Subject: Small indoor filming drone, framework tender

Dear design office,

We buy equipment for public broadcasters, museums and media schools. Their crews film slowly indoors, close to people and exhibits. We need a 2.5-inch ducted cinewhoop quadcopter, about 5,000 a year.

It must be able to brush a wall or a sleeve side-on without the propellers reaching it. It must fit a case space 190 mm square and 95 mm high, antennas included, and weigh at most 380 g ready to fly. For quick stops, full thrust should be at least four times its weight. We need four minutes of hover on a 1,100 mAh pack.

Our members already own the packs: 4S lithium polymer, 750 to 1,100 mAh, 60 to 75 mm long, 30 mm wide, 28 mm high, up to 110 g, with XT30 plugs. All of them must fit. The aircraft's connector must stand 30 N of push and pull.

The video unit is also fixed. The camera is 20 mm wide, 23.3 mm high and 25.5 mm long, with two M2 holes 16 mm apart in each side. Its transmitter measures 33.5 by 33.5 by 13 mm, with M2 holes on a 25.5 mm square in both large faces, and has two 5.8 GHz antennas on 3.4 mm stems. Together they weigh about 40 g. Operators set the camera by hand anywhere from level to 25 degrees up. The picture must show no vibration from the rotors. Schools share video units, so the complete unit must move to another aircraft in five minutes, with hand tools and no soldering.

Settings are changed over USB-C without opening anything; the port must stand 20 N from a hand on the plug. A drone that lands out of sight must report its position and make itself heard, and crews must be able to see it from the side in a dim hall.

It flies in dry air from 0 to 40 °C.

Kind regards,
Joint Purchasing Office

# The design

**From the tender to newtons**

I budget 219 g without the pack. With the heaviest pack that is 329 g, or 3.2 N. Four times the weight asks for 12.9 N, so 3.2 N a rotor; I size each for 3.8 N, 15.2 N in all. Hover then takes 0.81 N a rotor. At full thrust everything on board feels 15.2 / 0.329 = 46 m/s², which gives the load on the pack and nose. By hand come 30 N on the battery plug, 20 N on the USB plug and 33 N on each strap anchor.

**Where four rings leave room for a pack**

A 63 mm propeller runs in a bore of 65.6 mm, a tip gap of 1.3 mm. The rings are 74 mm outside and 7 mm high, and the blade tips stay within that height. Fore and aft the rotors stand 74.4 mm apart, so the rings almost touch. Across they stand 98 mm apart, which makes the guard 172 mm wide.

Closing the rings up sideways too would cut the width to 148 mm. But a 30 mm pack on the centreline would then cover 10.6 mm of each bore beside it, and the transmitter could not stand low between the front ducts. At 98 mm the bores begin 16.2 mm from the centreline, clear of the pack's 15 mm.

The motors hang upside down, with the propellers below. Upright motors would need arms in the fast air under the rotors. Here the arms lie in the slower inflow, and one flat deck carries motors, pack and main board.

**A stiff deck on a tough guard**

Arms moulded into the guard would save a piece. Polycarbonate, however, bends some thirty times as far as aluminium at the same section (2.3 against 71 GPa). So the guard is polycarbonate and takes the knocks, and the deck is a 2 mm plate of 7075-T6.

Its arms are 8 to 12 mm wide. At the root, 3.8 N on a 31 mm lever gives 118 N mm over 8.1 mm³, or 15 MPa. As a cantilever the arm bends about 0.08 mm. Stiffness decides, not strength. Carbon laminate would be lighter, but aluminium takes the strap rails' rear M2 screws directly, and the mass limit has room for it. Pockets 1.3 mm deep in the underside remove metal between the bands that join the arms.

**What each rotor asks of its motor**

At 4,600 rpm/V a motor gives 2.08 mN m per ampere. I estimate 25 mN m at 3.8 N, or 12 A; the 1404 motor allows 15 A and 31 mN m at its peak. Hover needs 25 × 0.81 / 3.8 = 5.3 mN m, against 16.6 mN m at the 8 A it can hold. A collar on the bell puts the thrust on the lower bearing's inner ring, not on its shield. There is no gearing.

**The camera floats together with its transmitter**

Softly mounting the camera alone would leave 16 g on the dampers and a stiff video lead across them. With the transmitter aboard, at least 33 g float. That lowers the frequency by 30% on the same dampers, and the lead stays inside the floating part.

Two glass-filled nylon cheeks join the units, on three hollow silicone balls a side. I estimate 55 Hz for the carrier and 22,000 rpm, or 370 Hz, for the rotors in hover. The camera's least room to float is 0.8 mm, at the upper cross bar with the camera tilted by about 19 degrees. The camera turns on one screw a side, and a second in a curved slot clamps it from 0 to 30 degrees.

**A nose that leaves with four screws**

Two milled 7075 side plates carry the dampers, joined by two bars, a rear hoop and a hood. Two screws from above and two from below hold the module. One six-way plug is reached through a window in the guard's floor. The deck keeps four other screws into the guard, so it stays fixed while the nose is away.

**Seating short and long packs**

Between the rear hoop and the battery socket lie 64 mm, so packs up to that length lie lengthwise. A longer one would cover the socket. The rails' screws therefore form a 41 mm square: the rails turn a quarter and the pack lies crosswise.

A rail's top is 4.4 by 2 mm. The strap's 33 N over 15 mm gives 276 N mm and 94 MPa even with the ends free to turn, well within 6061-T6.

The XT30 socket sits on the 1 mm floor of a glass-filled nylon holder, with its pins soldered to a board underneath, so the floor takes push and pull. The holder's screws stand 14 mm ahead of the socket. Pushing therefore pries: 30 × 16.5 / 2.5 / 2 = 99 N a screw, on 4 mm of formed thread.

**Current, heat and leads**

The main board hangs under the deck on four grommets. With all four motors at their peak the pack gives 4 × 15 + 2 = 62 A, twice the socket's rating, so the controller allows more than 30 A for 3 s only. Motor and pack leads are soldered, because no plug of this size bears their current. Video, receiver, satellite and tail harnesses are plugged in from below, through a hatch with a vented cover.

The tail holds the satellite receiver, buzzer and USB-C port. A green light strip runs round each side of the guard.

**Tools for 5,000 a year**

That volume carries moulds for the guard, tail, hood, hoop, cheeks and holders. The guard is parted round its rings, drafted mostly by 1 degree and cored in the webs. Deck, rails and side plates are milled, bars turned and pads die-cut. Motors, propellers, connectors and the satellite receiver are bought.

**Building and servicing it**

Inserts, lights and receiver go into the guard, then the tail. The deck gets its two warning labels and is built on its back, with the motor and pack leads in reach for soldering, and lowered onto two pegs. The harnesses are plugged in and the hatch closed. The nose is built aside and screwed on; propellers, pads and strap come last. Changing a motor means lifting the deck and soldering.

**Against the brief**

- Volume: met by the processes above.
- Side contact: met. The blade tips turn 5.5 mm inside the rings' outer edge and within their height. The ducts are open above and below, as on other cinewhoops, and fingers can reach the blades there. So a yellow label on each front arm says to keep fingers out of the ducts, and the manual gives the rule to touch the aircraft only once it has landed and is disarmed. The guard's rims are flat for less than 2 mm on top, too narrow for the words, and on the rear arms a crosswise pack would cover part of them.
- Size: met, 172 by 170 by 83 mm with the camera level, in a space of 190 by 190 by 95 mm.
- Mass: to be weighed. A first sum of the pieces gives 339 g, 10 g over the budget and before chips and wiring, which have 41 g left.
- Thrust: 4.7 times the budgeted weight, 4.1 times at 380 g; to be tested, as 380 g leaves only 2% to spare. A crosswise pack covers part of the rear inlets, so that case needs its own test.
- Hover: 80% of 1.1 Ah at an estimated 10 A gives 5.3 minutes at the budgeted weight. At 380 g the current grows with the weight to the power of 1.5, to 12.4 A, which leaves 4.3 minutes; to be tested, also with the pack crosswise.
- Packs: met, with 36.6 mm between the rails for a pack's 30 mm, but those over 64 mm need the rails turned.
- Battery plug, 30 N: to be tested at the holder's threads.
- USB access: met, as the port is open at the tail's rear end. The 20 N load is to be tested; ledges support the board's rear corners.
- Camera tilt: the range is met, 0 to 30 degrees for the 0 to 25 asked. Setting it by hand isn't shown: a tightness of the clamping screws that lets a hand turn the camera, yet holds it at full thrust, must be found before release.
- Vibration: to be tested.
- Video unit exchange: no soldering; the five minutes are to be tested.
- Finding and seeing it: satellite receiver, buzzer and side lights are fitted; sound and visibility are to be tested. Indoors, satellite signals are mostly too weak for a fix. Reporting the position there stays open: it needs another locator, or the buyer's answer on whether the buzzer is enough.
- Heat: in hover the main board sheds under 2 W at about 27 K/W, so some 94 °C in air of 40 °C, which its chips must be chosen to bear. Minutes of heavy throttle depend on air through the bay and must be tried. At 0 °C a pack gives less current and charge, so thrust and hover need a cold test too.

design.py (build123d, millimetres) builds the pieces and their assembly, and ends with product, the parts list, where each made piece names the folder of its shop programs. Its other words: bodies: what moves as one, the first standing still; joins: how the copies of a body hold; joints: a tree, each at 0 in the pose drawn; holds_by: the pair that keeps a setting, or hand, or load; stops: copies that meet at the end of a range; cables: drawn only; order: each copy with the way it comes from, and how far; show: about six seconds of the product at work; yearly: how many are made in a year; spec: the ratings, loads, sizes and flows of such a product; drives: what moves each axis; tools: tool points with their payload; balances: it walks, flies, swims or balances. Part 1 of 3:

FILE: design.py
"""2.5-inch ducted pusher quadcopter with a damped, quick-release camera nose. x is its right, y its front, z up."""

from functools import cache
from math import atan2, cos, degrees, hypot, pi, radians, sin, sqrt, tan

from build123d import *


DRAFT, LEAD_IN = 1, 0.3
SIDES = (1, -1)

# Fasteners: M2 throughout
M2, M2_PITCH, M2_CLEAR, M2_PILOT, M2_FORM = 2, 0.4, 2.2, 1.6, 1.7  # tap drill, and the hole for a thread-forming screw
HEAD_D, HEAD_H, KEY_AF = 3.6, 1.2, 1.5
CSK_D, NUT_AF, NUT_H, LOCK_NUT_H = 4.5, 4, 1.6, 2.8
INSERT_D, INSERT_L, INSERT_HOLE_L, BOSS_D = 3, 4, 5, 5.6

# Rotor axes
MOTOR_X, MOTOR_Y = 49, 37.2
MOTOR_PCD, MOTOR_EYE_D = 9, 5
MOTORS = {"front right": (1, 1), "front left": (-1, 1), "rear left": (-1, -1), "rear right": (1, -1)}
BLADE_ANGLE = {1: -22, -1: -26}

# Main plate
PLATE_Z, PLATE_T = 25, 2
PLATE_TOP = PLATE_Z + PLATE_T
PLATE_END = -69.6
PLATE_NOSE = [(0, 11), (11, 11), (14.2, 14), (14.2, 19.3), (16, 21.3), (19.6, 21.3), (22, 19.5)]
MOTOR_PAD = [(-8.2, -2.2), (-8, 0.4), (-5.8, 2.6), (-4.2, 2.9), (-3, 4), (-2.7, 5.6), (0.2, 8.8), (5.3, 8.8),
             (8, -0.5), (6, -2.6), (4.2, -2.9), (3, -4), (2.7, -5.4), (0.5, -7.6), (-1.9, -7.8)]  # about the motor's axis
PLATE_WAIST = (24.4, 3.9)
PLATE_TAIL = [(23.2, -20.8), (20, -21.4), (17.3, -25), (17.3, -34.5), (23.2, -37.5), (23.2, -43.4), (14, -48.5), (12.8, PLATE_END), (0, PLATE_END)]
NOSE_SCREW, HOLDER_SCREW, TAIL_SCREW = (17.7, 17.5), (9.6, -46), (9.6, -66.6)
# Pockets in the underside, between the bands that join the arms
PLATE_POCKETS = [[(0, 0), (12, 0), (12, -7.5), (0, -7.5)], [(0, -19), (10, -19), (13.5, -24), (13.5, -42), (5.5, -42), (5.5, -50.5), (10.5, -50.5), (10.2, -55.4), (0, -55.4)]]
POCKET_DEPTH, POCKET_R, POCKET_PAD_D = 1.3, 2.1, 7
DECK_PEG, DECK_PEG_D, DECK_PEG_H, PEG_PLAY = (23.6, -5.8), 1.5, 1.1, 0.1  # on the guard's walls
LABEL_SIZE, LABEL_AT, LABEL_TURN = (20, 6, 0.2), (35, 23.6), 44  # along the front arms, where no pack covers it

# Guard
RING_LOW, PARTING, RING_TOP = 5.3, 7.8, 12.3
BORE_R, RING_R, LIP_R, WAIST_R = 32.8, 37, 2.5, 34
WALL = 1.5
FLOOR_Z = RING_LOW + WALL
GUARD_NOSE, GUARD_TAIL, CHIN_Y, CHIN_Z = 77.4, -74, 71, 10.6
NOSE_BLEND = [(27, 70), (20, 69.9), (17.3, 71), (15.3, 73.5), (13.6, 76.4), (8, GUARD_NOSE), (0, GUARD_NOSE)]
TAIL_BLEND = [(22, -64.3), (17.5, -64), (14, -67), (12.9, GUARD_TAIL), (9.3, GUARD_TAIL), (9.3, -69.8), (6.6, -69.8), (6.6, -63), (0, -63)]
NOSE_BLEND_ANGLE, TAIL_BLEND_ANGLE = 108, -124
BAY_X, BAY_FRONT, BAY_END, BAY_FILLET = 24.7, 21.3, -69.8, 3
BAY_OUTSIDE = [(0, BAY_FRONT), (21, BAY_FRONT), (BAY_X, 17), (BAY_X, -17), (17.6, -37), (16.8, -42), (14.3, -48.5), (13.2, BAY_END), (0, BAY_END)]
BAY_INSIDE = [(0, 54), (8.3, 54), (11.8, 48), (11.8, 27), (22.5, 13.9), (22.5, -17), (15.8, -37), (14.7, -42), (12.25, -48.5), (11.1, -71), (0, -71)]
SEAT_HALF, SEAT_END = 8.3, 75.6
SEAT_POCKETS = [[(10, 66.6), (15.6, 66.6), (14, 71), (10, 71)], [(10.2, 56.6), (10.2, 53.8), (13.3, 48.6), (13.3, 44.6), (14.5, 44.6), (15.3, 49.4), (18, 56.6)]]
KEEL_WINDOW = (12.5, 44)  # under the transmitter, for its USB port and its air
FOOT_D, FOOT_CORE_D = 6.6, 3.4
NOSE_FOOT, WAIST_FOOT, TAIL_FOOT = (13.2, 61.3), (40.5, 0), (17, -59.2)
WEB_CEILING, WEB_WALL = 10.3, 1.9
WEB_FILLET, FLOOR_FILLET = 0.9, WALL / 2  # inside corners of the cored webs and of the bay
WEB_POCKETS = [[(18.6, 60), (30, 67.6), (18.6, 67.6)], [(13.3, 32), (13.3, 27.6), (17.6, 22.3), (20, 22.3), (17, 32)],
               [(13.9, -46.5), (13.9, -55.4), (22, -55.4), (22, -46.5)], [(20.6, -56.6), (26, -60), (26, -64.6), (22.6, -62.6), (20.6, -62.1)]]
LIGHT_ANGLE, LIGHT_SEAT_R, LIGHT_T, LIGHT_W = 118, 35.3, 0.9, 2.3  # the strip's groove has no lower lip
WIRE_NOTCH_Y, WIRE_NOTCH_W, WIRE_NOTCH_H = 10, 5, 1.7
TRIANGLE, TRIANGLE_PLAY = [(61.5, 0), (70.2, -4.3), (70.2, 4.3)], 0.15
BIND_Y, BIND_Z, BIND_W, BIND_L, BIND_SLOT = -51.5, 16.5, 2.6, 6, 1
BIND_PAD_X = -14.6
RECEIVER_SIZE, RECEIVER_X, BIND_BUTTON = (3, 17, 11), -9.6, (1.6, 1.05)
BACK_RIB, BACK_RIB_PITCH = (3.4, 1.6, 4.8), 6  # behind the receiver, and clear of the solder joints under the socket board
EAR_Z, EAR_IN, EAR_FRONT = 22, 7.2, -63.6
TAIL_PEG, TAIL_PEG_D, TAIL_PEG_H = (10.6, -72.4), 1.7, 3.8
HATCH_HALF, HATCH_Y, HATCH_R = 14, (-22, 2), 3  # in the bay's floor, under the main board's sockets
COVER_T, COVER_LAP, COVER_PLAY, COVER_SCREW, COVER_BOSS_H = 1.2, 1.5, 0.15, (17.2, -11.2), 5.4
VENTS, VENT_PITCH, VENT_SIZE = 5, 4.4, (16, 2)

# Battery seat
RAIL_PITCH = 41  # the four screws form a square, so the rails also go on crosswise for a long pack
RAIL_X, RAIL_Y = RAIL_PITCH / 2, -RAIL_PITCH / 2
RAIL_W, RAIL_L, RAIL_FOOT, RAIL_H, RAIL_GAP, RAIL_KNEE, RAIL_CORNER = 4.4, 46, 3, 6, 4, 17.5, 1.2
PAD_T, PAD_RADIUS = 1.5, 0.6
PAD_HALF = [(12, 0), (12, 16.3), (3.2, 21.3), (3.2, 16), (6.2, 13.5), (6.2, 0)]
STRAP_W, STRAP_T, STRAP_Y, STRAP_TOP = 15, 1.1, -22, 49.2
STITCH, STITCH_PITCH, STITCH_IN = (1.6, 0.4), 2.6, 1.4

# Motor: 1404 outrunner, 9 teeth and 12 magnets; heights from its mounting face, which looks up
BASE_T, BASE_SPAN, BASE_ARM, TUBE_D, TUBE_END = 2.3, 12.6, 3.6, 6, -9.6
STATOR_D, STATOR_H, STATOR_Z, TEETH = 14, 4, -8.8, 9
BELL_D, BELL_TOP, BELL_LOW, BELL_FACE = 18.2, -4, -11.4, -12.2
MAGNET_R, MAGNET_T, MAGNETS = 7.15, 1.1, 12
BEARING_D, BEARING_W, BEARING_Z = 5, 2.5, (-3.4, TUBE_END)
SHAFT_D, SHAFT_TIP_D, SHAFT_TIP = 2, 1.5, -16.6
CLIP_Z, CLIP_T = -0.7, 0.4

# Propeller, bought: T-mount, 1.5 mm bore and two M2 holes 5 mm apart
PROP_R, PROP_PITCH, BLADES = 31.5, 48, 3
HUB_D, HUB_H, PROP_SCREW_PITCH = 9.6, 4.9, 5
# radius, width seen from above, greatest thickness; the sections' centroids lie on one radius, so spinning doesn't bend the root
BLADE = [(3, 6.4, 2.5), (5, 6.4, 2.1), (8, 8.2, 1.5), (13, 11.8, 1.1), (18, 13.2, 0.9), (23, 12.6, 0.75), (28, 10.6, 0.55), (32, 7.6, 0.4)]
BLADE_Z, BLADE_STEEPEST, BLADE_CAMBER, TRAILING_EDGE, FOIL_CENTROID = 2.5, 26, 0.04, 0.15, 0.43
FOIL = [(0.015, 0.4), (0.08, 0.74), (0.3, 1), (0.55, 0.83), (0.8, 0.44), (1, 0)]  # share of the chord, share of the thickness

# Main board: 25.5 mm hole pattern, which stands as a diamond under the plate
BOARD_Y, BOARD_Z, BOARD_T = -11.2, 19.6, 1.6
BOARD_PITCH, BOARD_HOLE_D = 25.5, 3
BOARD_OUTLINE = [(0, 10.1), (16.3, 10.1), (16.3, -6.6), (21.3, -8.6), (21.3, -13), (18.8, -15), (14.5, -16.4), (14.5, -24), (13, -28), (13, -42.5), (0, -42.5)]
BATTERY_PAD, LEAD_HOLE_D = (3.3, -39.6), 2.9  # plus on the right
GROMMET_D, GROMMET_LIP = 4.6, 2.2

# Harness sockets and plugs: JST SH, 1.0 mm pitch, top entry
SH_PITCH, SH_SOCKET, SH_HEAD, SH_NOSE, SH_KEY, PLUG_GRIP = 1, (2.9, 4.25), (2.8, 2), (2.1, 3), 0.5, 0.03  # (thickness, height)
HARNESSES = {"video": (6, (7.5, -8)), "tail": (7, (7.5, -14.6)), "satellite": (4, (-7.5, -8)), "receiver": (4, (-7.5, -14.6))}  # ways, and place under the main board
LIGHT_SOCKET = (0, -67.9)  # four ways, under the tail board

# Battery socket (XT30UPB-M, for a board), its holder and its board
SOCKET_Y, SOCKET_W, SOCKET_D, SOCKET_H, SOCKET_PITCH = -60, 10.2, 5.2, 10.7, 5
SOCKET_PIN_D, SOCKET_PIN_L, SOCKET_PLAY = 1.6, 3, 0.15
HOLDER_BOSS_H, HOLDER_WALL, HOLDER_FLOOR = 4.6, 1.3, 1
SOCKET_BOARD_W, SOCKET_BOARD_Y, SOCKET_BOARD_T = 15, (-63.6, -52.2), 1.6
SOCKET_LEAD, CAPACITOR_LEG = (5.1, -54.6), (1.75, -54.2)
CAPACITOR_D, CAPACITOR_L, CAPACITOR_Y, CAPACITOR_Z = 8, 20, -31.9, 11.3
SADDLES, SADDLE_W, SADDLE_T = (-45.2, -49.8), 5.6, 1.3

# Tail
TAIL_FRONT, TAIL_END, TAIL_HALF = -70, -85.7, 12.9
TAIL_SEAT_Z, TAIL_SLOPE = 26.7, 13.5
TAIL_UNDERSIDE = [(TAIL_FRONT, 14.4), (-75, 14.4), (TAIL_END, 20.4)]
PORT_HALF, PORT_LOW, PORT_END, PORT_KNEE, TAIL_WALL = 8.1, 13.4, -83.9, 17.6, 1.3  # upright to the knee, for a USB-C plug's body of 12.35 x 6.5
USB_W, USB_H, USB_L, USB_Y = 8.94, 3.26, 7.35, -80.1  # USB-C receptacle
TAIL_BOARD_Z, TAIL_BOARD_T, TAIL_BOARD_W, TAIL_BOARD_Y = 15.6, 1.6, 12.8, (-82.4, -64.4)
TAIL_BOARD_SCREW, BEAM_H, BEAM_LIFT = (3.9, -72.4), 4.6, 1.4
LEDGE_X, LEDGE_Y = 5, -81.1  # under the board's rear corners
GPS_RIB_X, GPS_RIB_Y, GPS_RIB_T = (5.15, 6.15), (-76.2, -80.2), 1.2
CAP_SCREW, CAP_FLANGE, CAP_HALF, CAP_WALL = (10.2, -79), 2.2, 7.4, 1.1
CAP_LIP = PLATE_TOP + 0.2
CAP_ROOF = [(-65.7, CAP_LIP + 0.45), (-73, 31.7), (TAIL_END, 28.3)]
CAP_KEY_W, CAP_KEY_H, TAIL_BEVEL = 7, 2, 0.8
GPS_SIZE, GPS_PATCH_H, GPS_BOARD_T = (12, 10.5, 4.5), 2.2, 0.8
BUZZER_SIZE, BUZZER_Y = (5, 5, 3), -79.3
DIPOLE_Y, DIPOLE_Z, DIPOLE_HALF, DIPOLE_WIRE = -85.5, 7.3, 26.5, 1.1
CLIP_ARM_X, CLIP_LEG_X, CLIP_BAR_H = (7.7, 9.8), (4.8, 6.5), 2.4
FORK_THROAT, FORK_MOUTH, FORK_LAND = 0.95, 2, 1

# Nose cage
CAGE_IN, CAGE_OUT = 12.5, 15
SIDE_OUTLINE = [(81, 20), (72.8, 45), (47.6, 47.9), (47.6, 43), (40.5, 43), (38, 45), (21.5, 45), (15.5, 47.2), (9.3, 47.2),
                (9.3, 37), (12.7, 34), (12.7, PLATE_TOP), (22.3, PLATE_TOP), (22.3, RING_TOP), (75, RING_TOP), (79.6, 14.8)]
SIDE_WINDOWS = [[(70.2, 33), (66.6, 42.4), (58, 42.4), (50.8, 37.6), (50.8, 35.4)],
                [(76, 20.5), (72.5, 29.2), (53.3, 31.2), (59, 17.2), (74, 17.2)],
                [(22.4, 40.5), (17.2, 44), (15.3, 42.6), (17, 35.7), (20.5, 35.7)]]
GILLS = [(43.4, 16.9, 2.2), (42, 20.6, 2.8), (40.3, 25, 2.8), (38.5, 29.5, 3.8)]  # rear lower corner and height
GILL_L, GILL_LEAN = 8, 0.38
SCOOP_L, SCOOP_DEPTH = 3.5, 0.5  # ahead of the upper three gills; flat-bottomed
GRIP_OUTLINE, GRIP_OUT, GRIP_SLOPE = [(36.4, 35), (24.6, 35), (24.6, 30), (27.4, 21.6), (40.4, 21.6)], 17.2, 30
GRIP_GROOVES = [(23.2, 35.5), (26.6, 34.3)]  # height and front end
LUG_W, LUG_H, LUG_OUT = 5, 2.6, 20.2
SHOE_Y, SHOE_IN, SHOE_OUT, SHOE_H = (57, 66.6), 11.1, 16.4, 2.2
BRIGHT_EDGE = 0.7
BAR_D, FRONT_BAR, HOOD_SCREW = 4.2, (78.2, 17.5), (53, 44)
BAR_FLAT, BAR_FLAT_L, BAR_FLAT_TURN, BAR_RAMP = 1.5, 11, 55, 30  # from the axis; the middle flat's length, its turn from the ends' flats, and its run-out
BARS, BAR_SEAT, BAR_PLAY = [(FRONT_BAR, -15), (HOOD_SCREW, 35)], 0.8, 0.1  # place, and the way of the flats that key their ends into the side plates
HOOP_Y, HOOP_T, HOOP_SCREW, HOOP_BOSS_IN = 6.6, 2.7, (12.3, 43), 10.5
HOOP_SINK = HEAD_H
HOOP_OUTLINE = [(0, 54.2), (5.6, 54.2), (12.3, 47.3), (16.4, 47.3), (16.4, 38.2), (9.6, 38.2), (7.6, 40.6), (0, 40.6)]
HOOP_WINDOW = [(0, 51.9), (4.6, 51.9), (9, 47), (9, 44.6), (8, 43.4), (0, 43.4)]
HOOP_WING = [(15.1, 38.2), (16.4, 38.2), (16.4, 46), (19, 51.6), (17.8, 52.3), (15.1, 47.3)]
HOOP_WING_SIDE = [(HOOP_Y, 38), (9.5, 38), (12.6, 46.5), (9.5, 53), (HOOP_Y, 53)]
HOOD_T, TAB_OUT = 1.55, 16.7
# station, then the half section from the crown's edge to the rim
HOOD_ROWS = [(74.4, [(4.2, 51.4), (9.3, 49.3), (12.4, 46.8), (TAB_OUT, 46.2)]),
             (61, [(4.6, 55), (9.7, 51.9), (12.4, 48.9), (TAB_OUT, 48.1)]),
             (49, [(7.8, 54.8), (10.2, 52.6), (12.4, 50.1), (TAB_OUT, 49.2)]),
             (44, [(8.3, 54.8), (10.4, 52.9), (12.4, 50.6), (TAB_OUT, 49.7)])]
HOOD_PLAN = [(0, 74.2), (4.2, 74.2), (9.3, 73.2), (10.2, 70.8), (13.4, 68.6), (14.4, 60), (TAB_OUT, 58.6), (TAB_OUT, 47.8), (12.6, 47.8), (9.4, 44.4), (4.6, 44.4), (3.2, 45.8), (0, 45.8)]
HOOD_WINDOW = [(0, 61), (5, 61), (9.4, 59), (9.4, 51.4), (7.4, 49.2), (0, 49.2)]
HOOD_RIB = [(61.6, 54.7), (51, 56), (48.4, 54.6), (48.4, 53.7), (61.6, 53.7)]
HOOD_RIB_W, HOOD_RIB_PITCH = 1.3, 4
HOOD_TAB = [(58.6, 47.8), (58.6, 45.6), (53.4, 40.2), (49.6, 41), (47.8, 47), (47.8, 48.9)]

# Video antennas and their holders
MAST_FOOT, MAST_RISE, MAST_SPLAY = (14.8, 44.5, 46), 33.5, 23.5
MAST_D, MAST_L, DOME_D, DOME_L = 3.4, 58, 14.4, 17
MOUNT_OUTLINE = [(48.2, 41.2), (45, 36.8), (27, 36.8), (23.3, 42), (25, 47.6), (45.6, 47.6)]
MOUNT_SCREW, MOUNT_PEG, PEG_D = (26.5, 42), (43.6, 39.4), 2
MOUNT_PANEL, MOUNT_PANEL_DEPTH, MOUNT_RING_D = [(40.4, 36), (39, 45), (29.4, 45), (29.4, 36)], 0.4, 8.4
CHANNEL_WALL, CHANNEL_L, BRIDGE, MAST_GRIP = 1.1, 23, (10, 16), 0.25
CHANNEL_LIP, WINDOW_PLAY = 1, 0.5  # the window is that much longer at each end than the bridge behind it

# Floating carrier, transmitter and camera
VTX_Y, VTX_Z, VTX_SIZE, VTX_T, VTX_PITCH = 30, 27.2, 33.5, 13, 25.5
CAMERA_PIVOT, CAMERA_PITCH, CAMERA_W, CAMERA_H = (63.5, 23.8), 16, 20, 23.3
CAMERA_BACK, CAMERA_FRONT, LENS_D = 7, 18.5, 15
TILT, TILT_MOST = 25, 30
CHEEK_IN, CHEEK_T, CHEEK_RAMP = 7.6, 1.4, (45.2, 47.3)
CHEEK_OUTLINE = [(14.2, 42.4), (15.6, 44), (29, 44), (31, 45), (38, 45), (41, 43), (45.5, 43), (49.5, 40.6), (55.6, 40.6), (59, 42.6), (65.6, 42.8), (67.2, 41), (66.5, 33),
                 (70, 27), (70, 20.4), (62.4, 19.4), (59.6, 23.6), (45, 23.6), (45, 13.2), (43.6, 11.6), (15.6, 11.6), (14.2, 13)]
CHEEK_FINGER = [(43, 13.6), (57, 13.6), (59, 15.8), (59, 19.8), (57, 22), (43, 22)]  # carries the front damper under the camera's back
CHEEK_WINDOWS = [[(19, 24), (19, 33.5), (23, 36), (29, 35), (41, 35), (41, 25), (32, 24)], [(51, 28), (51, 34), (59, 35), (58, 28)]]
DAMPERS = [(34.5, 41), (34.5, 16.2), (54.8, 17.8)]  # before and behind the carrier's centre of mass
BALL_D, BALL_WALL, BALL_SQUEEZE, BUTTON_T = 7, 0.8, 0.2, 0.9
NECK_D, NECK_L, BUTTON_D, DIMPLE_D = 3.8, 0.8, 5.4, 1.4  # at the side plate
MOUTH_D, COLLAR_D, FLANGE_D = 3.6, 5, 6.6  # at the cheek
KEYHOLE_W, KEYHOLE_SLIT, KEYHOLE_WAY, KEYHOLE_L = 6, 3.1, 40, 9  # a T-slot from the lower window hides the front damper's button


def level(z):
    return Plane.XY.offset(z)


def side(x):
    """The plane of outlines given as (y, z)."""
    return Plane.YZ.offset(x)


def across(y):
    """The plane of outlines given as (x, z); its normal points aft."""
    return Plane.XZ.offset(-y)


def whole(half):
    """A symmetric outline from its right half."""
    return [p for p in half if p[0]] + [(-x, y) for x, y in reversed(half) if x]


def pair(point):
    return [(s * point[0], *point[1:]) for s in SIDES]


def polar(radius, angle, centre=(0, 0)):
    return (centre[0] + radius * cos(radians(angle)), centre[1] + radius * sin(radians(angle)))


def outline(plane, points, radius=0):
    turning = sum(a[0] * b[1] - a[1] * b[0] for a, b in zip(points, points[1:] + points[:1]))
    with BuildSketch(plane) as sketch:
        Polygon(*(points if turning > 0 else points[::-1]), align=None)
        if radius:
            fillet(sketch.vertices(), radius)
    return sketch.sketch


def box_points(x0, x1, y0, y1):
    return [(x0, y0), (x1, y0), (x1, y1), (x0, y1)]


def discs(plane, centres, diameter):
    with BuildSketch(plane) as sketch:
        with Locations(*centres):
            Circle(diameter / 2)
    return sketch.sketch


def slots(plane, centres, length, width, angle=0):
    with BuildSketch(plane) as sketch:
        with Locations(*centres):
            SlotOverall(length, width, rotation=angle)
    return sketch.sketch


def spread(height, angle=DRAFT):
    """How far a drafted wall leans over that height."""
    return height * tan(radians(angle))


LOW = (Align.CENTER, Align.CENTER, Align.MIN)
HIGH = (Align.CENTER, Align.CENTER, Align.MAX)
AXES = [(i * MOTOR_X, j * MOTOR_Y) for i, j in MOTORS.values()]
MOTOR_SCREWS = [polar(MOTOR_PCD / 2, a, axis) for axis in AXES for a in range(0, 360, 90)]
BOARD_SCREWS = [polar(BOARD_PITCH / sqrt(2), a, (0, BOARD_Y)) for a in range(0, 360, 90)]
RAIL_FRONT, RAIL_REAR = [(RAIL_X, RAIL_Y + s * RAIL_PITCH / 2) for s in SIDES]
VTX_SCREWS = [(VTX_Y + i * VTX_PITCH / 2, VTX_Z + j * VTX_PITCH / 2) for i in SIDES for j in SIDES]
TILT_SCREW = polar(CAMERA_PITCH, 90 + TILT, CAMERA_PIVOT)
WAIST_X = MOTOR_X + sqrt((RING_R + WAIST_R) ** 2 - MOTOR_Y**2)
WAIST_ANGLE = degrees(atan2(MOTOR_Y, WAIST_X - MOTOR_X))


# ---------------------------------------------------------------- airframe


def socket_outline(plane, grow=0):
    """The keyed XT30 shell, pointed to the left."""
    w, d = SOCKET_W / 2 + grow, SOCKET_D / 2 + grow
    key = d * 0.6
    return outline(plane, [(w, -d), (w, d), (key - w, d), (-w, d - key), (-w, key - d), (key - w, -d)], 0.8)


def plate_outline(plane):
    front_pad = [(MOTOR_X + u, MOTOR_Y + v) for u, v in MOTOR_PAD]
    rear_pad = [(x, -y) for x, y in reversed(front_pad)]
    return outline(plane, whole(PLATE_NOSE + front_pad + [PLATE_WAIST, (PLATE_WAIST[0], -PLATE_WAIST[1])] + rear_pad + PLATE_TAIL), 1.1)


PLATE_HOLES = MOTOR_SCREWS + pair(NOSE_SCREW) + pair(RAIL_FRONT) + pair(TAIL_SCREW)
PLATE_COUNTERSINKS = BOARD_SCREWS + pair(HOLDER_SCREW)


def plate_pockets(plane):
    """They leave a pad round the rear board screw."""
    with BuildSketch(plane) as pockets:
        for half in PLATE_POCKETS:
            add(outline(Plane.XY, whole(half), POCKET_R))
        add(discs(Plane.XY, BOARD_SCREWS[-1:], POCKET_PAD_D), mode=Mode.SUBTRACT)
    return pockets.sketch


@cache
def make_main_plate():
    with BuildPart() as plate:
        extrude(plate_outline(Plane.XY), PLATE_T)
        extrude(plate_pockets(Plane.XY), POCKET_DEPTH, dir=(0, 0, 1), mode=Mode.SUBTRACT)
        extrude(discs(Plane.XY, pair(DECK_PEG), DECK_PEG_D + PEG_PLAY), POCKET_DEPTH, mode=Mode.SUBTRACT)
        extrude(discs(Plane.XY, PLATE_HOLES, M2_CLEAR), PLATE_T, mode=Mode.SUBTRACT)
        extrude(discs(Plane.XY, pair(RAIL_REAR), M2), PLATE_T, mode=Mode.SUBTRACT)
        extrude(discs(Plane.XY, AXES, MOTOR_EYE_D), PLATE_T, mode=Mode.SUBTRACT)
        extrude(socket_outline(Plane((0, SOCKET_Y, 0)), SOCKET_PLAY), PLATE_T, mode=Mode.SUBTRACT)
        with Locations(*[(x, y, PLATE_T) for x, y in PLATE_COUNTERSINKS]):
            CounterSinkHole(M2_CLEAR / 2, CSK_D / 2, counter_sink_angle=90)
    return plate.part


def rim_edges(radius, front, rear):
    """The right flank of the guard at that distance from the rotor axes: front ring, waist, rear ring."""
    fore, aft = (MOTOR_X, MOTOR_Y), (MOTOR_X, -MOTOR_Y)
    waist = (WAIST_X - (WAIST_R + RING_R - radius), 0)
    runs = [(polar(radius, front, fore), polar(radius, 30, fore), polar(radius, -WAIST_ANGLE, fore)),
            (polar(radius, -WAIST_ANGLE, fore), waist, polar(radius, WAIST_ANGLE, aft)),
            (polar(radius, WAIST_ANGLE, aft), polar(radius, -30, aft), polar(radius, rear, aft))]
    return [Edge.make_three_point_arc(*run) for run in runs]


def rim_band(plane, inner, outer, angle):
    inside, outside = rim_edges(inner, angle, -angle), rim_edges(outer, angle, -angle)
    with BuildSketch(plane) as band:
        with BuildLine():
            add(inside + outside)
            Line(inside[0] @ 0, outside[0] @ 0)
            Line(inside[-1] @ 1, outside[-1] @ 1)
        make_face()
    return band.sketch


def deck_outline(plane):
    flank = rim_edges(RING_R, NOSE_BLEND_ANGLE, TAIL_BLEND_ANGLE)
    with BuildSketch(plane) as deck:
        with BuildLine():
            add(flank)
            ThreePointArc(flank[0] @ 0, *NOSE_BLEND[:2])
            ThreePointArc(*NOSE_BLEND[1:4])
            Polyline(*NOSE_BLEND[3:-1])
            Line(flank[-1] @ 1, TAIL_BLEND[0])
            ThreePointArc(*TAIL_BLEND[:3])
            Polyline(*TAIL_BLEND[2:-1])
            mirror(about=Plane.YZ)
            Line(*pair(NOSE_BLEND[-2]))
            Line(*pair(TAIL_BLEND[-2]))
        make_face()
    return Face(deck.sketch.face().outer_wire())


def duct_cutter(section):
    """A section (radius, z) turned about each rotor axis."""
    with BuildPart() as one:
        revolve(section, Axis.Z)
    return [Pos(x, y) * Rot(Z=90 if y < 0 else -90) * one.part for x, y in AXES]


def lip_section():
    """The rounded inlet of a duct."""
    r, top = BORE_R + LIP_R, RING_TOP
    with BuildSketch(Plane.XZ) as lip:
        with BuildLine():
            arc = RadiusArc((BORE_R - 0.05, top - LIP_R), (r, top + 0.05), LIP_R * 1.2)
            Polyline(arc @ 1, (r + 0.1, PLATE_Z), (0, PLATE_Z), (0, top - LIP_R), arc @ 0)
        make_face()
    return lip.sketch


def ducts(radius, low, high, lean):
    """Cones round the rotor axes, of that radius at the lower end."""
    return duct_cutter(outline(Plane.XZ, [(0, low), (radius, low), (radius + lean * spread(high - low), high), (0, high)]))


GUARD_BOSSES = [(NOSE_SCREW, PLATE_Z), (RAIL_FRONT, PLATE_Z), (TAIL_SCREW, EAR_Z)]


def chin(shift=0):
    """The wedge under the guard's nose, which rises toward the front."""
    return outline(side(-20), [(CHIN_Y + shift, RING_LOW), (GUARD_NOSE + shift, CHIN_Z), (GUARD_NOSE + 5, CHIN_Z), (GUARD_NOSE + 5, RING_LOW)])


def coved_section(radius, floor, tip, cove):
    """Half section of a drafted round wall that stands in a pocket, with that radius at the pocket's floor and a fillet there."""
    under, flange = floor + (1 if tip < floor else -1), radius + cove + 0.2
    with BuildSketch(Plane.XZ) as section:
        add(outline(Plane.XY, [(0, tip), (radius - spread(abs(tip - floor)), tip), (radius, floor), (flange, floor), (flange, under), (0, under)]))
        fillet(section.vertices().sort_by_distance((radius, floor))[0], cove)
    return section.sketch


def bay_room():
    """Electronics bay, tail channel and the transmitter's well, with a fillet round the floor."""
    wells = []
    for points in (whole(BAY_INSIDE), box_points(-SEAT_HALF + 0.2, SEAT_HALF - 0.2, 50, SEAT_END)):
        with BuildPart() as well:
            extrude(outline(level(FLOOR_Z), points), PLATE_TOP - FLOOR_Z, taper=-DRAFT)
            fillet(well.faces().sort_by(Axis.Z)[0].edges(), FLOOR_FILLET)
        wells.append(well.part)
    with BuildPart() as room:
        add(wells)
        add(duct_cutter(coved_section(BORE_R + WALL + 0.7 - spread(WALL), FLOOR_Z, PLATE_TOP + 1, FLOOR_FILLET)), mode=Mode.SUBTRACT)
        extrude(chin(-2.2), 40, mode=Mode.SUBTRACT)
    return room.part


def web_rooms():
    """The webs between the rings are cored out from below, with a fillet round each ceiling."""
    pockets = []
    for points in [box_points(BAY_X + 0.2, 72.2, -16, 16)] + WEB_POCKETS:
        with BuildPart() as pocket:
            extrude(outline(level(RING_LOW), points), WEB_CEILING - RING_LOW, taper=DRAFT)
            fillet(pocket.faces().sort_by(Axis.Z)[-1].edges(), WEB_FILLET)
        pockets.append(pocket.part)
    with BuildPart() as foot:
        revolve(coved_section(FOOT_D / 2 + spread(WEB_CEILING), WEB_CEILING, 0, WEB_FILLET), Axis.Z)
    with BuildPart() as rooms:
        add(pockets)
        add(duct_cutter(coved_section(BORE_R + WEB_WALL + spread(WEB_CEILING), WEB_CEILING, 0, WEB_FILLET)), mode=Mode.SUBTRACT)
        add(Pos(*WAIST_FOOT) * Rot(Z=90) * foot.part, mode=Mode.SUBTRACT)
        mirror(about=Plane.YZ)
    return rooms.part


def bind_slot():
    """Frees a tongue in the left wall, which presses the receiver's button."""
    half, z = BIND_W / 2, BIND_Z
    points = [(-half - BIND_SLOT, z + BIND_L), (-half - BIND_SLOT, z - BIND_SLOT), (half + BIND_SLOT, z - BIND_SLOT), (half + BIND_SLOT, z + BIND_L),
              (half, z + BIND_L), (half, z), (-half, z), (-half, z + BIND_L)]
    return outline(side(-15), [(BIND_Y + u, v) for u, v in points])


def hatch_outline(plane, grow=0):
    return outline(plane, box_points(-HATCH_HALF - grow, HATCH_HALF + grow, HATCH_Y[0] - grow, HATCH_Y[1] + grow), HATCH_R + grow)


def peg(diameter, height):
    with BuildPart() as pin:
        Cylinder(diameter / 2, height, align=LOW)
        chamfer(pin.edges().sort_by(Axis.Z)[-1], LEAD_IN)
    return pin.part


@cache
def make_guard():
    with BuildPart() as guard:
        # rings and webs, drafted above the parting and upright below it
        extrude(deck_outline(level(PARTING)), RING_TOP - PARTING, dir=(0, 0, 1), taper=DRAFT)
        extrude(deck_outline(level(PARTING)), PARTING - RING_LOW, dir=(0, 0, -1))
        rebate = extrude(rim_band(level(PARTING), LIGHT_SEAT_R, RING_R + 1, LIGHT_ANGLE), PARTING, dir=(0, 0, -1), mode=Mode.SUBTRACT)
        mirror(rebate, Plane.YZ, mode=Mode.SUBTRACT)
        with BuildSketch(across(-16)):
            Polygon(*box_points(-BAY_X - BAY_FILLET, BAY_X + BAY_FILLET, RING_TOP - 1, RING_TOP + BAY_FILLET), align=None)
            with Locations(*pair((BAY_X + BAY_FILLET - 0.3, RING_TOP + BAY_FILLET + 0.05))):
                Circle(BAY_FILLET, mode=Mode.SUBTRACT)
        extrude(amount=-32)
        add(duct_cutter(lip_section()), mode=Mode.SUBTRACT)
        extrude(chin(), 40, mode=Mode.SUBTRACT)
        # bay walls, tail posts and the duct bores
        extrude(outline(level(PARTING + 1), whole(BAY_OUTSIDE)), PLATE_Z - PARTING - 1, taper=DRAFT)
        for s in SIDES:
            extrude(outline(level(RING_TOP), box_points(s * 9.4, s * 12.8, GUARD_TAIL + 0.1, BAY_END + 1)), TAIL_UNDERSIDE[0][1] - RING_TOP)
        add(ducts(BORE_R, PARTING, PLATE_TOP, 1), mode=Mode.SUBTRACT)
        add(ducts(BORE_R + spread(PARTING), 0, PARTING, -1), mode=Mode.SUBTRACT)
        add(bay_room(), mode=Mode.SUBTRACT)
        add(web_rooms(), mode=Mode.SUBTRACT)
        extrude(outline(level(EAR_Z), box_points(-BAY_X, BAY_X, GUARD_TAIL, EAR_FRONT + 0.2)), PLATE_TOP - EAR_Z, mode=Mode.SUBTRACT)
        for s in SIDES:
            for j in SIDES:
                extrude(outline(level(PLATE_Z), box_points(s * 21, s * 26, j * WIRE_NOTCH_Y - WIRE_NOTCH_W / 2, j * WIRE_NOTCH_Y + WIRE_NOTCH_W / 2)), -WIRE_NOTCH_H, mode=Mode.SUBTRACT)
            for pocket in SEAT_POCKETS:
                extrude(outline(level(RING_TOP), [(s * x, y) for x, y in pocket]), RING_TOP - FLOOR_Z, dir=(0, 0, -1), taper=DRAFT, mode=Mode.SUBTRACT)
            extrude(outline(level(RING_TOP), [(s * x, y) for x, y in TRIANGLE], 0.5), WEB_CEILING - RING_TOP, mode=Mode.SUBTRACT)
            # lead-in for the board's ears
            lead_in = [(s * x, PLATE_Z - WIRE_NOTCH_H + z) for x, z in ((22.4, -1.4), (23.6, 0), (22.4, 0))]
            extrude(outline(across(WIRE_NOTCH_W / 2 - WIRE_NOTCH_Y), lead_in), WIRE_NOTCH_W, mode=Mode.SUBTRACT)
        extrude(outline(side(BIND_PAD_X), box_points(BIND_Y - BIND_W / 2, BIND_Y + BIND_W / 2, BIND_Z, BIND_Z + BIND_W)), 1.2)
        extrude(bind_slot(), 3.5, mode=Mode.SUBTRACT)
        # pegs that locate the main plate, and keep the tail from tipping until it is screwed down
        with Locations(*pair((*DECK_PEG, PLATE_Z))):
            add(peg(DECK_PEG_D, DECK_PEG_H))
        with Locations(*pair((*TAIL_PEG, TAIL_UNDERSIDE[0][1]))):
            add(peg(TAIL_PEG_D, TAIL_PEG_H))
        # floor: the transmitter's window, the ribbed nose seat, and the hatch with its cover's bosses
        extrude(outline(level(RING_LOW), box_points(-10, 10, *KEEL_WINDOW), 2), WALL, mode=Mode.SUBTRACT)
        extrude(slots(level(RING_LOW), [(2.8 * k, 59) for k in range(-2, 3)], 22, 1.2, 90), WALL, mode=Mode.SUBTRACT)
        extrude(hatch_outline(level(RING_LOW)), WALL, mode=Mode.SUBTRACT)
        extrude(discs(level(RING_LOW), pair(COVER_SCREW), 4.6), COVER_BOSS_H, taper=DRAFT)
        extrude(discs(level(RING_LOW), pair(COVER_SCREW), M2_FORM), COVER_BOSS_H, mode=Mode.SUBTRACT)
        for k in (-1.5, -0.5, 0.5, 1.5):
            extrude(outline(level(RING_TOP), box_points(2.8 * k - 0.7, 2.8 * k + 0.7, SEAT_END - 1, GUARD_NOSE + 1)), -1, mode=Mode.SUBTRACT)
        # two ribs take the push on the receiver's button
        back, (deep, thick, high) = RECEIVER_X + RECEIVER_SIZE[0] / 2, BACK_RIB
        for y in (BIND_Y + s * BACK_RIB_PITCH / 2 for s in SIDES):
            extrude(outline(level(FLOOR_Z), box_points(back, back + deep, y - thick / 2, y + thick / 2)), high, taper=DRAFT / 2)
        # bosses for the brass inserts, cored from below
        for centre, top in GUARD_BOSSES:
            extrude(discs(level(top), pair(centre), BOSS_D), RING_LOW + 0.5 - top, taper=-0.7 * DRAFT)
            extrude(discs(level(top), pair(centre), INSERT_D), INSERT_HOLE_L, dir=(0, 0, -1), taper=DRAFT / 2, mode=Mode.SUBTRACT)
            extrude(discs(level(RING_LOW), pair(centre), INSERT_D), top - INSERT_HOLE_L - WALL - RING_LOW, taper=DRAFT, mode=Mode.SUBTRACT)
        # hollow feet; the front two take the nose module's lower screws
        feet = pair(WAIST_FOOT) + pair(TAIL_FOOT)
        extrude(discs(level(0), feet + pair(NOSE_FOOT), FOOT_D - 0.2), RING_LOW, taper=-DRAFT)
        extrude(discs(level(0), feet, FOOT_CORE_D), WEB_CEILING, taper=DRAFT, mode=Mode.SUBTRACT)
        extrude(discs(level(0), pair(NOSE_FOOT), HEAD_D + 0.6), WEB_CEILING, taper=DRAFT / 2, mode=Mode.SUBTRACT)
        extrude(discs(level(WEB_CEILING), pair(NOSE_FOOT), M2_CLEAR), RING_TOP - WEB_CEILING, mode=Mode.SUBTRACT)
    return guard.part


@cache
def make_bay_cover():
    """Vented lid under the hatch, with a rim that enters it."""
    x, y = COVER_SCREW
    with BuildPart() as cover:
        with BuildSketch():
            add(hatch_outline(Plane.XY, COVER_LAP))
            add(slots(Plane.XY, [(0, y)], 2 * x + BOSS_D, BOSS_D))
        extrude(amount=-COVER_T)
        extrude(hatch_outline(Plane.XY, -COVER_PLAY), WALL, taper=5 * DRAFT)
        extrude(hatch_outline(Plane.XY, -COVER_PLAY - COVER_T), WALL, taper=-DRAFT, mode=Mode.SUBTRACT)
        vents = [(VENT_PITCH * (k - VENTS // 2), sum(HATCH_Y) / 2) for k in range(VENTS)]
        extrude(slots(Plane.XY, vents, *VENT_SIZE, 90), -COVER_T, mode=Mode.SUBTRACT)
        extrude(discs(Plane.XY, pair(COVER_SCREW), M2_CLEAR), -COVER_T, mode=Mode.SUBTRACT)
    return cover.part


@cache
def make_triangle():
    """Glued into the web from below, on its flange."""
    points = [(x - TRIANGLE[0][0], y) for x, y in TRIANGLE]
    with BuildPart() as inlay:
        with BuildSketch():
            add(outline(Plane.XY, points, 0.5))
            offset(amount=-TRIANGLE_PLAY)
        extrude(amount=RING_TOP - WEB_CEILING - 0.2)
        with BuildSketch():
            add(outline(Plane.XY, points, 0.5))
            offset(amount=0.8)
        extrude(amount=-1)
    return inlay.part


@cache
def make_strap_rail():
    """A bridge with 45 degree legs."""
    end = RAIL_L / 2
    half = [(0, RAIL_H), (RAIL_KNEE - RAIL_H + RAIL_FOOT, RAIL_H), (RAIL_KNEE, RAIL_FOOT), (end, RAIL_FOOT), (end, 0), (RAIL_KNEE, 0), (RAIL_KNEE - RAIL_GAP, RAIL_GAP), (0, RAIL_GAP)]
    with BuildPart() as rail:
        extrude(outline(Plane.XY, box_points(-RAIL_W / 2, RAIL_W / 2, -end, end), RAIL_CORNER), RAIL_H)
        extrude(outline(side(0), whole(half)), RAIL_W, both=True, mode=Mode.INTERSECT)
        extrude(discs(Plane.XY, [(0, s * RAIL_PITCH / 2) for s in SIDES], M2_CLEAR), RAIL_FOOT, mode=Mode.SUBTRACT)
    return rail.part


PAD_OUTLINE = PAD_HALF[1:-1] + [(x, -y) for x, y in reversed(PAD_HALF[1:-1])]


@cache
def make_battery_pad():
    with BuildPart() as pad:
        extrude(outline(Plane.XY, PAD_OUTLINE, PAD_RADIUS), PAD_T)
    return pad.part


def blade_section(r, width, thick):
    """A cambered aerofoil with a round nose toward +y, set at the propeller's pitch."""
    angle = min(atan2(PROP_PITCH, 2 * pi * r), radians(BLADE_STEEPEST))
    chord = width / cos(angle)

    def point(share, half):
        ahead, above = chord * (FOIL_CENTROID - share), chord * BLADE_CAMBER * (4 * share * (1 - share) - 0.8) + half
        return (ahead * cos(angle) - above * sin(angle), BLADE_Z + ahead * sin(angle) + above * cos(angle))

    upper, lower = [[point(share, s * (thick * full + TRAILING_EDGE * share**3) / 2) for share, full in FOIL] for s in SIDES]
    with BuildSketch(side(r)) as section:
        with BuildLine():
            Spline(*upper[::-1], point(0, 0), *lower)
            Line(lower[-1], upper[-1])
        make_face()
    return section.sketch


PROP_SCREWS = [(0, s * PROP_SCREW_PITCH / 2) for s in SIDES]

@cache
def make_anticlockwise_propeller():
    """Seen from above; it blows downward."""
    with BuildPart() as blade:
        loft([blade_section(*row) for row in BLADE])
        Cylinder(PROP_R, 4 * HUB_H, rotation=(0, 0, 180), mode=Mode.INTERSECT)
    with BuildPart() as propeller:
        extrude(discs(Plane.XY, [(0, 0)], HUB_D), HUB_H, taper=DRAFT / 2)
        with PolarLocations(0, BLADES, start_angle=0):
            add(blade.part)
        extrude(discs(Plane.XY, [(0, 0)], SHAFT_TIP_D), HUB_H, mode=Mode.SUBTRACT)
        extrude(discs(Plane.XY, PROP_SCREWS, M2_CLEAR), HUB_H, mode=Mode.SUBTRACT)
        extrude(discs(Plane.XY, pair((PROP_SCREW_PITCH / 2, 0)), M2_CLEAR), HUB_H, mode=Mode.SUBTRACT)
    return propeller.part


def mirrored(part, plane=Plane.YZ):
    with BuildPart() as other:
        mirror(part, plane)
    return other.part


@cache
def make_clockwise_propeller():
    return mirrored(make_anticlockwise_propeller(), Plane.XZ)


# ---------------------------------------------------------------- tail

SOCKET_LOW = PLATE_TOP - SOCKET_H
HOLDER_LOW = SOCKET_LOW - HOLDER_FLOOR
SOCKET_PINS = pair((SOCKET_PITCH / 2, SOCKET_Y))


@cache
def make_socket_holder():
    """Hangs under the plate. Its floor lies between the XT30's shell and the socket board, and takes the plug's push and pull."""
    x, y = HOLDER_SCREW
    cup = Plane((0, SOCKET_Y, PLATE_Z))
    with BuildPart() as holder:
        extrude(outline(level(PLATE_Z), whole([(0, y + 2), (x, y + 2), (x, y - 2.2), (5.4, SOCKET_Y + 2), (0, SOCKET_Y + 2)])), -WALL)
        for station in SADDLES:  # the capacitor is glued to these
            extrude(outline(level(PLATE_Z), box_points(-SADDLE_W / 2, SADDLE_W / 2, station - SADDLE_T / 2, station + SADDLE_T / 2)), PLATE_Z - CAPACITOR_Z - 2, dir=(0, 0, -1), taper=DRAFT / 2)
        extrude(discs(across(CAPACITOR_Y), [(0, CAPACITOR_Z)], CAPACITOR_D + 0.06), CAPACITOR_L, mode=Mode.SUBTRACT)
        extrude(discs(level(PLATE_Z), pair(HOLDER_SCREW), 5), HOLDER_BOSS_H, dir=(0, 0, -1), taper=DRAFT)
        run, reach = x - SOCKET_W / 2 + 0.7, y - SOCKET_Y - SOCKET_D / 2
        for s in SIDES:  # ribs carry the push of the plug from the cup to the bosses
            extrude(slots(level(PLATE_Z), [(s * (x - run / 2), y - reach / 2)], hypot(run, reach), WALL, s * degrees(atan2(reach, run))), HOLDER_BOSS_H, dir=(0, 0, -1), taper=DRAFT)
        extrude(socket_outline(cup, SOCKET_PLAY + HOLDER_WALL), PLATE_Z - HOLDER_LOW, dir=(0, 0, -1), taper=DRAFT)
        extrude(socket_outline(cup, SOCKET_PLAY), PLATE_Z - SOCKET_LOW, dir=(0, 0, -1), taper=DRAFT / 2, mode=Mode.SUBTRACT)
        extrude(discs(level(HOLDER_LOW), SOCKET_PINS, SOCKET_PIN_D + 0.8), HOLDER_FLOOR, mode=Mode.SUBTRACT)
        extrude(discs(level(PLATE_Z), pair(HOLDER_SCREW), M2_FORM), -HOLDER_BOSS_H, mode=Mode.SUBTRACT)
    return holder.part


def tail_seat(y):
    """Height of the sloping face on which the tail cap lies."""
    return TAIL_SEAT_Z - spread(TAIL_FRONT - y, TAIL_SLOPE)


def under_tail_seat(lift=0):
    return outline(side(-20), [(y, tail_seat(y) + lift) for y in (TAIL_END - 5, TAIL_FRONT + 10)] + [(TAIL_FRONT + 10, 0), (TAIL_END - 5, 0)])


def cap_key(plane, grow=0):
    z, half = tail_seat(TAIL_END), CAP_KEY_W / 2 + grow
    return outline(plane, whole([(0, z + CAP_KEY_H + grow), (half - 0.4, z + CAP_KEY_H + grow), (half, z - 0.5), (0, z - 0.5)]))


BEAM_Z = TAIL_BOARD_Z + TAIL_BOARD_T
CAP_SCREW_Z = tail_seat(CAP_SCREW[1]) + 1.3
ROOF_SLOPE = degrees(atan2(CAP_ROOF[1][1] - CAP_ROOF[2][1], CAP_ROOF[1][0] - CAP_ROOF[2][0]))
GPS = Pos(0, CAP_ROOF[1][0], CAP_ROOF[1][1] - CAP_WALL - 0.2) * Rot(X=ROOF_SLOPE) * Pos(0, -GPS_SIZE[1] / 2 - 0.8, 0)


def tail_plan(plane):
    """Seen from above, with its rear corners bevelled."""
    return outline(plane, whole([(0, TAIL_FRONT), (TAIL_HALF, TAIL_FRONT), (TAIL_HALF, TAIL_END + TAIL_BEVEL), (TAIL_HALF - TAIL_BEVEL, TAIL_END), (0, TAIL_END)]))


def satellite_ribs():
    """The rim of the satellite module's board lies on them."""
    inner, outer = GPS_RIB_X
    with BuildPart() as ribs:
        for y in GPS_RIB_Y:
            for edge, top in ((outer, PLATE_TOP + 1), (PORT_HALF - 0.5, tail_seat(y) - 0.8)):
                extrude(outline(level(BEAM_Z), box_points(inner - 0.1, edge + 0.1, y - GPS_RIB_T / 2, y + GPS_RIB_T / 2)), top - BEAM_Z, taper=DRAFT / 2)
        split(bisect_by=Plane(GPS).offset(-GPS_PATCH_H - GPS_BOARD_T), keep=Keep.BOTTOM)
        mirror(about=Plane.YZ)
    return ribs.part


@cache
def make_tail_housing():
    inner, top = PORT_HALF - TAIL_WALL, PLATE_TOP
    with BuildPart() as chamber:
        extrude(outline(level(top), box_points(PORT_HALF, TAIL_HALF - TAIL_WALL, TAIL_END + TAIL_WALL, TAIL_FRONT - TAIL_WALL)), 12, dir=(0, 0, -1), taper=DRAFT)
        extrude(outline(side(0), [(TAIL_FRONT, 16)] + [(y, z + 1.6) for y, z in TAIL_UNDERSIDE[1:]] + [(TAIL_END, top), (TAIL_FRONT, top)]), 20, mode=Mode.INTERSECT)
        extrude(discs(level(15), [CAP_SCREW], 4.6), 12, taper=DRAFT, mode=Mode.SUBTRACT)
        extrude(outline(level(TAIL_UNDERSIDE[0][1]), box_points(0, TAIL_HALF, TAIL_PEG[1] - 2.1, TAIL_FRONT)), TAIL_PEG_H, mode=Mode.SUBTRACT)
    with BuildPart() as housing:
        extrude(tail_plan(level(top)), 13, dir=(0, 0, -1), taper=DRAFT)
        extrude(outline(side(-20), TAIL_UNDERSIDE + [(TAIL_END, tail_seat(TAIL_END)), (TAIL_FRONT, TAIL_SEAT_Z)]), 40, mode=Mode.INTERSECT)
        # the port box, open below for the board
        loft([outline(level(z), box_points(-half, half, y, TAIL_FRONT - 0.4)) for z, half, y in
              ((PORT_LOW, PORT_HALF - 0.2, PORT_END), (PORT_KNEE, PORT_HALF - 0.1, PORT_END - 0.1), (21, PORT_HALF, TAIL_END + 0.3))], ruled=True)
        loft([outline(level(z), box_points(-half, half, y, TAIL_FRONT + 1)) for z, half, y in
              ((PORT_LOW, inner - 0.05, PORT_END + TAIL_WALL - 0.1), (BEAM_Z, inner - 0.15, PORT_END + TAIL_WALL), (PORT_KNEE + 0.4, inner - 0.12, PORT_END + TAIL_WALL - 0.1),
               (22, inner - 0.05, TAIL_END + TAIL_WALL + 0.1), (top, inner + 0.05, TAIL_END + TAIL_WALL))],
             ruled=True, mode=Mode.SUBTRACT)
        extrude(outline(across(PORT_END + 2), box_points(-USB_W / 2 - 0.2, USB_W / 2 + 0.2, PORT_LOW - 2, TAIL_BOARD_Z + 0.1), 1.6), 4, mode=Mode.SUBTRACT)
        add(chamber.part, mode=Mode.SUBTRACT)
        mirror(chamber.part, Plane.YZ, mode=Mode.SUBTRACT)
        # the board is screwed under a beam, and its rear corners lie on ledges beside the USB socket
        y = TAIL_BOARD_SCREW[1]
        extrude(outline(level(BEAM_Z + BEAM_LIFT), box_points(-inner - 0.5, inner + 0.5, y - 1, y + 1)), BEAM_H - 1.8)
        for s in SIDES:
            extrude(outline(level(PORT_LOW), box_points(s * LEDGE_X, s * (inner + 0.5), PORT_END + 0.6, LEDGE_Y)), TAIL_BOARD_Z - PORT_LOW)
        extrude(discs(level(BEAM_Z), pair(TAIL_BOARD_SCREW), 4.2), BEAM_H, taper=DRAFT)
        extrude(discs(level(BEAM_Z), pair(TAIL_BOARD_SCREW), M2_FORM), BEAM_H, mode=Mode.SUBTRACT)
        # seat of the satellite module, holes for the guard's pegs and the cap's screws, ears that the plate clamps
        add(satellite_ribs())
        extrude(discs(level(TAIL_UNDERSIDE[0][1]), pair(TAIL_PEG), TAIL_PEG_D + PEG_PLAY), TAIL_PEG_H + 1, mode=Mode.SUBTRACT)
        extrude(discs(level(top), pair(CAP_SCREW), M2_FORM), CAP_SCREW_Z - 6.6 - top, mode=Mode.SUBTRACT)
        for s in SIDES:
            extrude(outline(level(EAR_Z), box_points(s * EAR_IN, s * (TAIL_HALF - 0.1), TAIL_FRONT - 1, EAR_FRONT)), PLATE_Z - EAR_Z)
        extrude(discs(level(EAR_Z), pair(TAIL_SCREW), M2_CLEAR), PLATE_Z - EAR_Z, mode=Mode.SUBTRACT)
        extrude(cap_key(across(TAIL_END + 0.1)), -CAP_WALL)
    return housing.part


def cap_roof(drop=0):
    return [(y, z - drop) for y, z in CAP_ROOF]


@cache
def make_tail_cap():
    front, seat = TAIL_FRONT - 0.2, tail_seat(TAIL_END)
    with BuildPart() as room:
        extrude(outline(level(20), box_points(CAP_WALL - CAP_HALF - 0.1, CAP_HALF - CAP_WALL + 0.1, TAIL_END + CAP_WALL, front - 0.6), 0.6), 12, taper=DRAFT)
        extrude(outline(side(-20), cap_roof(CAP_WALL + 0.1) + [(TAIL_END, 20), (CAP_ROOF[0][0], 20)]), 40, mode=Mode.INTERSECT)
    with BuildPart() as cap:
        extrude(outline(level(22), box_points(-CAP_HALF - 0.3, CAP_HALF + 0.3, TAIL_END - 0.1, CAP_ROOF[0][0] + 1)), 10, taper=2 * DRAFT)
        extrude(outline(side(-20), CAP_ROOF + [(TAIL_END, seat), (front, tail_seat(front)), (front, CAP_LIP), (CAP_ROOF[0][0], CAP_LIP)]), 40, mode=Mode.INTERSECT)
        flange = [(front, tail_seat(front)), (front, tail_seat(front) + 1), (front - 1.2, tail_seat(front - 1.2) + CAP_FLANGE), (TAIL_END + 1.2, tail_seat(TAIL_END + 1.2) + CAP_FLANGE), (TAIL_END + 0.4, tail_seat(TAIL_END + 0.4))]
        with BuildPart() as flanges:
            extrude(outline(side(0), flange), TAIL_HALF - 0.2, both=True)
            chamfer(flanges.faces().filter_by(Axis.X).edges().sort_by(Axis.Z).filter_by(lambda e: e.length > 10)[-2:], TAIL_BEVEL / 2)
        add(room.part, mode=Mode.SUBTRACT)
        extrude(cap_key(across(TAIL_END - 1), 0.15), -CAP_WALL - 1.6, mode=Mode.SUBTRACT)
        extrude(discs(level(CAP_SCREW_Z), pair(CAP_SCREW), HEAD_D + 0.4), 4, mode=Mode.SUBTRACT)
        extrude(discs(level(CAP_SCREW_Z), pair(CAP_SCREW), M2_CLEAR), -4, mode=Mode.SUBTRACT)
    return cap.part


CLIP_TOP = DIPOLE_Z + 2.5
CLIP_LEG = [(-70.2, TAIL_BOARD_Z), (-74.8, TAIL_BOARD_Z), (-80, CLIP_TOP), (-82, CLIP_TOP), (-82, CLIP_TOP - 2.2), (-79, CLIP_TOP - 2.2), (-74.4, TAIL_BOARD_Z - CLIP_BAR_H), (-70.2, TAIL_BOARD_Z - CLIP_BAR_H)]
CLIP_ARM = [(-79.4, CLIP_TOP), (-87.8, CLIP_TOP), (-87.8, 7.4), (-86.2, 5.4), (-82, 5.4), (-79.4, CLIP_TOP - 2.2)]


@cache
def make_antenna_clip():
    """The dipole's sheathed wire is pressed down between the stiff lips of two forks, and snaps in under them."""
    with BuildPart() as clip:
        extrude(outline(side(CLIP_LEG_X[0]), CLIP_LEG), CLIP_LEG_X[1] - CLIP_LEG_X[0])
        extrude(outline(level(CLIP_TOP), box_points(CLIP_LEG_X[0], CLIP_ARM_X[1], -82, -80)), -2.2)
        extrude(outline(side(CLIP_ARM_X[0]), CLIP_ARM), CLIP_ARM_X[1] - CLIP_ARM_X[0])
        with BuildSketch(side(CLIP_ARM_X[0])):
            with Locations((DIPOLE_Y, DIPOLE_Z)):
                Circle(DIPOLE_WIRE / 2)
                Polygon(*whole([(FORK_THROAT / 2, 0), (FORK_THROAT / 2, FORK_LAND), (FORK_MOUTH / 2, CLIP_TOP - DIPOLE_Z)]), align=None)
        extrude(amount=CLIP_ARM_X[1] - CLIP_ARM_X[0], mode=Mode.SUBTRACT)
        mirror(about=Plane.YZ)
        extrude(outline(level(TAIL_BOARD_Z), box_points(-CLIP_LEG_X[1], CLIP_LEG_X[1], CLIP_LEG[-2][0], CLIP_LEG[-1][0])), -CLIP_BAR_H)
        extrude(discs(level(TAIL_BOARD_Z), pair(TAIL_BOARD_SCREW), M2_CLEAR), -CLIP_BAR_H, mode=Mode.SUBTRACT)
    return clip.part


# ---------------------------------------------------------------- nose module

GILL_OUTLINES = [[(y, z), (y + GILL_L, z), (y + GILL_L - GILL_LEAN * h, z + h), (y - GILL_LEAN * h, z + h)] for y, z, h in GILLS]
LUG_OUTLINE = box_points(NOSE_SCREW[1] - LUG_W / 2, NOSE_SCREW[1] + LUG_W / 2, PLATE_TOP, PLATE_TOP + LUG_H)
SHOE_OUTLINE = box_points(*SHOE_Y, RING_TOP, RING_TOP + SHOE_H)
SHOE_BOSS = box_points(NOSE_FOOT[1] - 2.1, NOSE_FOOT[1] + 2.1, RING_TOP, SIDE_WINDOWS[1][-1][1])
HOOP_BOSS = box_points(HOOP_Y + HOOP_T, HOOP_Y + HOOP_T + 5.8, HOOP_SCREW[1] - 2.4, HOOP_SCREW[1] + 2.4)
GRIP_DROP = (GRIP_OUT - CAGE_OUT) / tan(radians(GRIP_SLOPE))
GROOVE_W, GROOVE_DEPTH, GROOVE_START = 2, 1, 22
CORNER_R, EDGE_R = 1, 1.5  # of the windows and of the outline
HOOP_THREAD, HOOP_DRILLED = 4, 4.7
SCOOPS = [[(y + GILL_L + run, z + h / 2) for run in (-3, SCOOP_L - GROOVE_W / 2 - GILL_LEAN * h / 2)] for y, z, h in GILLS[1:]]  # from end to end
KEYHOLE = [DAMPERS[-1], polar(KEYHOLE_L, KEYHOLE_WAY, DAMPERS[-1])]


def channel(plane, ends, width):
    with BuildSketch(plane) as sketch:
        SlotArc(Edge.make_line(*ends), width)
    return sketch.sketch


def bar_seat(plane, centre, angle):
    """Round with one flat, for the end of a cross bar."""
    with BuildSketch(plane) as seat:
        with Locations(Pos(*centre) * Rot(Z=angle)):
            Circle(BAR_D / 2 + BAR_PLAY)
            with Locations((BAR_FLAT + BAR_PLAY, 0)):
                Rectangle(BAR_D, 2 * BAR_D, align=(Align.MIN, Align.CENTER), mode=Mode.SUBTRACT)
        fillet([v for v in seat.vertices() if len([e for e in seat.edges().filter_by(GeomType.LINE) if e.distance_to(v) < 0.01])], 0.8)
    return seat.sketch


def groove_outline(plane, z, front):
    return slots(plane, [((front + GROOVE_START) / 2, z)], front - GROOVE_START, GROOVE_W)


def bright_edge():
    """The bevel along the side plate's front and brow."""
    path = [Vector(0, *p) for p in SIDE_OUTLINE[:3]]
    bevels = []
    for a, b in zip(path, path[1:]):
        way = (b - a).normalized()
        plane = Plane(a - way * 2 + Vector(CAGE_OUT, 0, 0), x_dir=(1, 0, 0), z_dir=way)
        with BuildPart() as bevel:
            extrude(outline(plane, [(1, -BRIGHT_EDGE - 1), (-BRIGHT_EDGE - 1, 1), (1, 1)]), (b - a).length + 4)
        bevels.append(bevel.part)
    return bevels
